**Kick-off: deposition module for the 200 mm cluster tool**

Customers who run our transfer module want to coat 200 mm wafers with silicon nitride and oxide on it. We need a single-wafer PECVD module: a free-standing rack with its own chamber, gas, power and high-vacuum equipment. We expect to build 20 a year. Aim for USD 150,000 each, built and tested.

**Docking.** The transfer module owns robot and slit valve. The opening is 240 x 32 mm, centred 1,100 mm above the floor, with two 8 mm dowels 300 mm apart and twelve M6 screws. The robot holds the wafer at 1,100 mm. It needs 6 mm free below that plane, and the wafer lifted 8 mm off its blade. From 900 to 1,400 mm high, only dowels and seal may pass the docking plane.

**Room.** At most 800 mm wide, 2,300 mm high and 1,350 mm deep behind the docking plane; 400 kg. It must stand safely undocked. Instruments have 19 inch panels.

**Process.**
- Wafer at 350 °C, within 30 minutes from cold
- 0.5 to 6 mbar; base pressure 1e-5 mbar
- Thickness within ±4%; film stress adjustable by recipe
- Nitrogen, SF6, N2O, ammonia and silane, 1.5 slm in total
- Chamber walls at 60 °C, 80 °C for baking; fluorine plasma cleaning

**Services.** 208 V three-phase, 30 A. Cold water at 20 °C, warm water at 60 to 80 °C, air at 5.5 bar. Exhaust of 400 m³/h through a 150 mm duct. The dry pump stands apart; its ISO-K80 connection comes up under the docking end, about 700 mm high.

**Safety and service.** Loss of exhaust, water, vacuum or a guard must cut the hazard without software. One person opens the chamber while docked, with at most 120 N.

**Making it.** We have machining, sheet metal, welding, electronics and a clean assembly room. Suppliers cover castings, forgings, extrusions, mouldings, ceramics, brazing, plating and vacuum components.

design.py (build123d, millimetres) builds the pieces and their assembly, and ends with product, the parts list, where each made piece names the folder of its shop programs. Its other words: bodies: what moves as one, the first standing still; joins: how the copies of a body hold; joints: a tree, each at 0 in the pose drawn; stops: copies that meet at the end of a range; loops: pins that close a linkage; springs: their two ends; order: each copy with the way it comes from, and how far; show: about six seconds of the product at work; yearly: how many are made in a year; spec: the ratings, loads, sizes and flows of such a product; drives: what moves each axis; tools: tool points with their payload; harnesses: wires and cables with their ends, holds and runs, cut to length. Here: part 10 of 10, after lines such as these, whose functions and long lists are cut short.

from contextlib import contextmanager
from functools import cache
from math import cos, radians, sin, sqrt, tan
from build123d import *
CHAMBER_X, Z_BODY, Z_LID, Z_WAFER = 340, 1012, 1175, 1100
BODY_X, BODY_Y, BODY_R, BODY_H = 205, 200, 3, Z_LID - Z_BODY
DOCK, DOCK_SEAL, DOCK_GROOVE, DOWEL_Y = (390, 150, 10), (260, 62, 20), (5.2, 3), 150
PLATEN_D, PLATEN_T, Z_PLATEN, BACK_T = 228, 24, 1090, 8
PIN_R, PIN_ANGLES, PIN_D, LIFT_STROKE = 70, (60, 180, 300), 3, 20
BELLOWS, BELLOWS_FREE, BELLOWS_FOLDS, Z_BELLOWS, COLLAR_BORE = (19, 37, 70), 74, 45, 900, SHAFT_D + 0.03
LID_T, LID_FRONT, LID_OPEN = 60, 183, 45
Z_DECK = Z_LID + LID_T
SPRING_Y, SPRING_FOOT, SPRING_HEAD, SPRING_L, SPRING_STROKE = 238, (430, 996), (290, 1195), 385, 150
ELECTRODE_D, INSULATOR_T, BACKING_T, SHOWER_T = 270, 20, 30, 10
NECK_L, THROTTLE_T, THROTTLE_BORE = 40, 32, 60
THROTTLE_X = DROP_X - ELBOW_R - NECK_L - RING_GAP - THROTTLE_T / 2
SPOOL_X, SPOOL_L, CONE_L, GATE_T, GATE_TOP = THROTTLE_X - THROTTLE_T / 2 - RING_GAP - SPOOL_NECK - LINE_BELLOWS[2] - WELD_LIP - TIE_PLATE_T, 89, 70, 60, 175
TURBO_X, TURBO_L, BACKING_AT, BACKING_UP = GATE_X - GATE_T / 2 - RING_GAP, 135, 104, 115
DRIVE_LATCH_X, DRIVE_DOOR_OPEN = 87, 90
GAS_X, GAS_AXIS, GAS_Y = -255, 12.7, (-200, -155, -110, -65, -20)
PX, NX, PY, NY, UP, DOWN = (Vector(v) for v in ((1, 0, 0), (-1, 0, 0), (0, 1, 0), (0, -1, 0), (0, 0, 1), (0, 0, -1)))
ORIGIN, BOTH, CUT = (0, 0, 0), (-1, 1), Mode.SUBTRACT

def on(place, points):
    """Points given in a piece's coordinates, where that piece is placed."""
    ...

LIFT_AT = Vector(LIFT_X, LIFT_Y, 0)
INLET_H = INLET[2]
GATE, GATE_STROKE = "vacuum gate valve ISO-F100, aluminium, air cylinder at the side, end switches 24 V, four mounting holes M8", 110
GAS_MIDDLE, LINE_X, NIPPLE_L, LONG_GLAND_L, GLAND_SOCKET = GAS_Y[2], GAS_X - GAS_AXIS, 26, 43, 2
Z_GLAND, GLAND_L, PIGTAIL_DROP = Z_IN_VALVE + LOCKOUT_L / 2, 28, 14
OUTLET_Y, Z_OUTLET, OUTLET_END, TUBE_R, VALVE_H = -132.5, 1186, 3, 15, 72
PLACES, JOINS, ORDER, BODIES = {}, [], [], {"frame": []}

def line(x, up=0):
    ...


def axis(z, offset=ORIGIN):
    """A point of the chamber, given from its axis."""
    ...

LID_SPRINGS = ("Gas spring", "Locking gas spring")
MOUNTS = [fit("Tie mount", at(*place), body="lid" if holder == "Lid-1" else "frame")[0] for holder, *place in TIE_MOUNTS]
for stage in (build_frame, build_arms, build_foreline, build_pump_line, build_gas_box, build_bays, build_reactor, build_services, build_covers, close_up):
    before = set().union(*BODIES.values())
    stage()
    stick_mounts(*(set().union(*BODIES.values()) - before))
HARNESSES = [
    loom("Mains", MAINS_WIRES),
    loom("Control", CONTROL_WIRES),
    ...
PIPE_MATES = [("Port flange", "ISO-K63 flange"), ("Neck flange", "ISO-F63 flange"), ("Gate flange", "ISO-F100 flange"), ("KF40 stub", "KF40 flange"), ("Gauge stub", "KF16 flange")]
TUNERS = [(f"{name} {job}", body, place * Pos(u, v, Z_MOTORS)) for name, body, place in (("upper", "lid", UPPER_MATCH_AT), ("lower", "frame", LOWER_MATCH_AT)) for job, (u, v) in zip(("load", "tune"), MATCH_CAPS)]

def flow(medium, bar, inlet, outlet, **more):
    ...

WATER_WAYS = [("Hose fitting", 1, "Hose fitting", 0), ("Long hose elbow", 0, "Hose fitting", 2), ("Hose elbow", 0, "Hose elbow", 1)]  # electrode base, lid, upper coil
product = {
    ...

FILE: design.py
    "springs": [  # a bellows and two gas springs
        {"copy": "Lift bellows-1", "from": ["lift", list(axis(Z_BELLOWS, LIFT_AT))], "to": ["frame", list(axis(Z_BELLOWS + BELLOWS[2], LIFT_AT))]},
        *[{"copy": f"{spring} rod-1", "from": ["frame", [SPRING_FOOT[0], s * SPRING_Y, SPRING_FOOT[1]]], "to": ["lid", [SPRING_HEAD[0], s * SPRING_Y, SPRING_HEAD[1]]]} for s, spring in zip(BOTH, LID_SPRINGS)],
    ],
    "drives": [
        {"joint": "lift", "by": ["Lift cylinder-1", "Lift cylinder rod-1"], "rated": 225, "peak": 270, "speed": 20, "brake": False},  # 5.5 bar on 25 mm, less the rod
        {"joint": "throttle", "by": ["Stepper case-1", "Stepper shaft-1"], "rated": 0.2, "peak": 0.26, "speed": 90, "brake": False},
        {"joint": "gate", "by": ["Gate valve body-1", "Gate valve gate-1"], "rated": 400, "peak": 440, "speed": 100, "brake": False},
        *[{"joint": name, "by": [f"Stepper case-{k + 2}", f"Stepper shaft-{k + 2}"], "rated": 0.2, "peak": 0.26, "speed": 720, "brake": False} for k, (name, _, _) in enumerate(TUNERS)],
    ],
    "tools": [{"on": "Lift hoop-1", "at": list(axis(Z_PLATEN)), "payload_kg": 0.5}],  # a wafer on a carrier plate
    "order": ORDER,
    "harnesses": HARNESSES,
    "show": [
        {"move": {"lift": LIFT_STROKE, "gate": GATE_STROKE, "throttle": 90}, "seconds": 1.2},
        {"move": {"lift": 0}, "seconds": 1},
        {"move": {"gate": 0, "throttle": 25, "upper load": 540, "upper tune": -360, "lower load": 360, "lower tune": -540}, "seconds": 1.2},
        {"move": {"lid": LID_OPEN, "latch": 90, "drive latch": 90}, "seconds": 1.5},
        {"move": {"lift": LIFT_STROKE, "door": 100, "drive door": DRIVE_DOOR_OPEN}, "seconds": 1.2},
        {"move": {"lift": 0, "door": 0, "drive door": 0}, "seconds": 1},
        {"move": {"lid": 0, "latch": 0, "drive latch": 0}, "seconds": 1.2},
    ],
    "spec": {
        "grams": 280000,
        "volts": 208, "watts": 6000, "wafer": 200, "mbar": 1e-5, "bake_c": 80, "range_c": [80, 400],
        "vacuum": ["Chamber body-1", "Lid-1", "Electrode base-1", "Dock blank-1"],
        "meets": ["SiH4", "NH3", "N2O", "SF6 plasma"],
        "hot": {"Platen heater-1": 400, "Inlet heater-1": 120},
        "loads": [
            {"on": "Lid-1", "newtons": 9000, "way": [0, 0, -1], "at": list(axis(Z_DECK, (0, 120, 0)))},  # the atmosphere, over the lid's seal
            {"on": "Backing plate-1", "newtons": 5100, "way": [0, 0, -1], "at": list(axis(Z_LID - INSULATOR_T, (0, 20, 0)))},  # and within the electrode's
            {"on": "Dock blank-1", "newtons": 1600, "way": [-1, 0, 0], "at": list(axis(Z_WAFER, (BODY_X + DOCK[2], 0, 0)))},
        ],
        "flows": [
            flow("process gas", 0.01, axis(Z_DECK + INLET_H + NIPPLE_L + GLAND_L - 2), line(THROTTLE_X - THROTTLE_T), open={"throttle": 90}),
            flow("process gas", 0.01, line(SPOOL_X - SPOOL_L), line(TURBO_X - 6), open={"gate": GATE_STROKE}),
            flow("process gas", 2, (LINE_X, GAS_Y[0], Z_GLAND + GLAND_L), (OUTLET_END - 2, OUTLET_Y, Z_OUTLET)),
            *[flow("water", 3, *on(PLACES[a][i], [UP * 3]), *on(PLACES[b][j], [UP * 3])) for a, i, b, j in WATER_WAYS],
        ],
        "mates": [
            ["Chamber body-1", "slit 200 low", list(axis(Z_WAFER, (BODY_X, 0, 0))), [1, 0, 0]],
            ["Edge ring-1", "wafer pocket 200", list(axis(Z_PLATEN)), [0, 0, 1]],
            *[[f"Foreline flange-{k + 1}", "ISO-K80 flange", list(place.position), list(-Plane(place).z_dir)] for k, place in enumerate(PLACES["Foreline flange"])],
            *[[f"{name}-1", mate, list(PLACES[name][0].position), list(-Plane(PLACES[name][0]).z_dir)] for name, mate in PIPE_MATES],
            ["Male gland-1", "face seal 1/4 male", list(PLACES["Male gland"][0].position), [0, 0, -1]],
        ],
    },
}
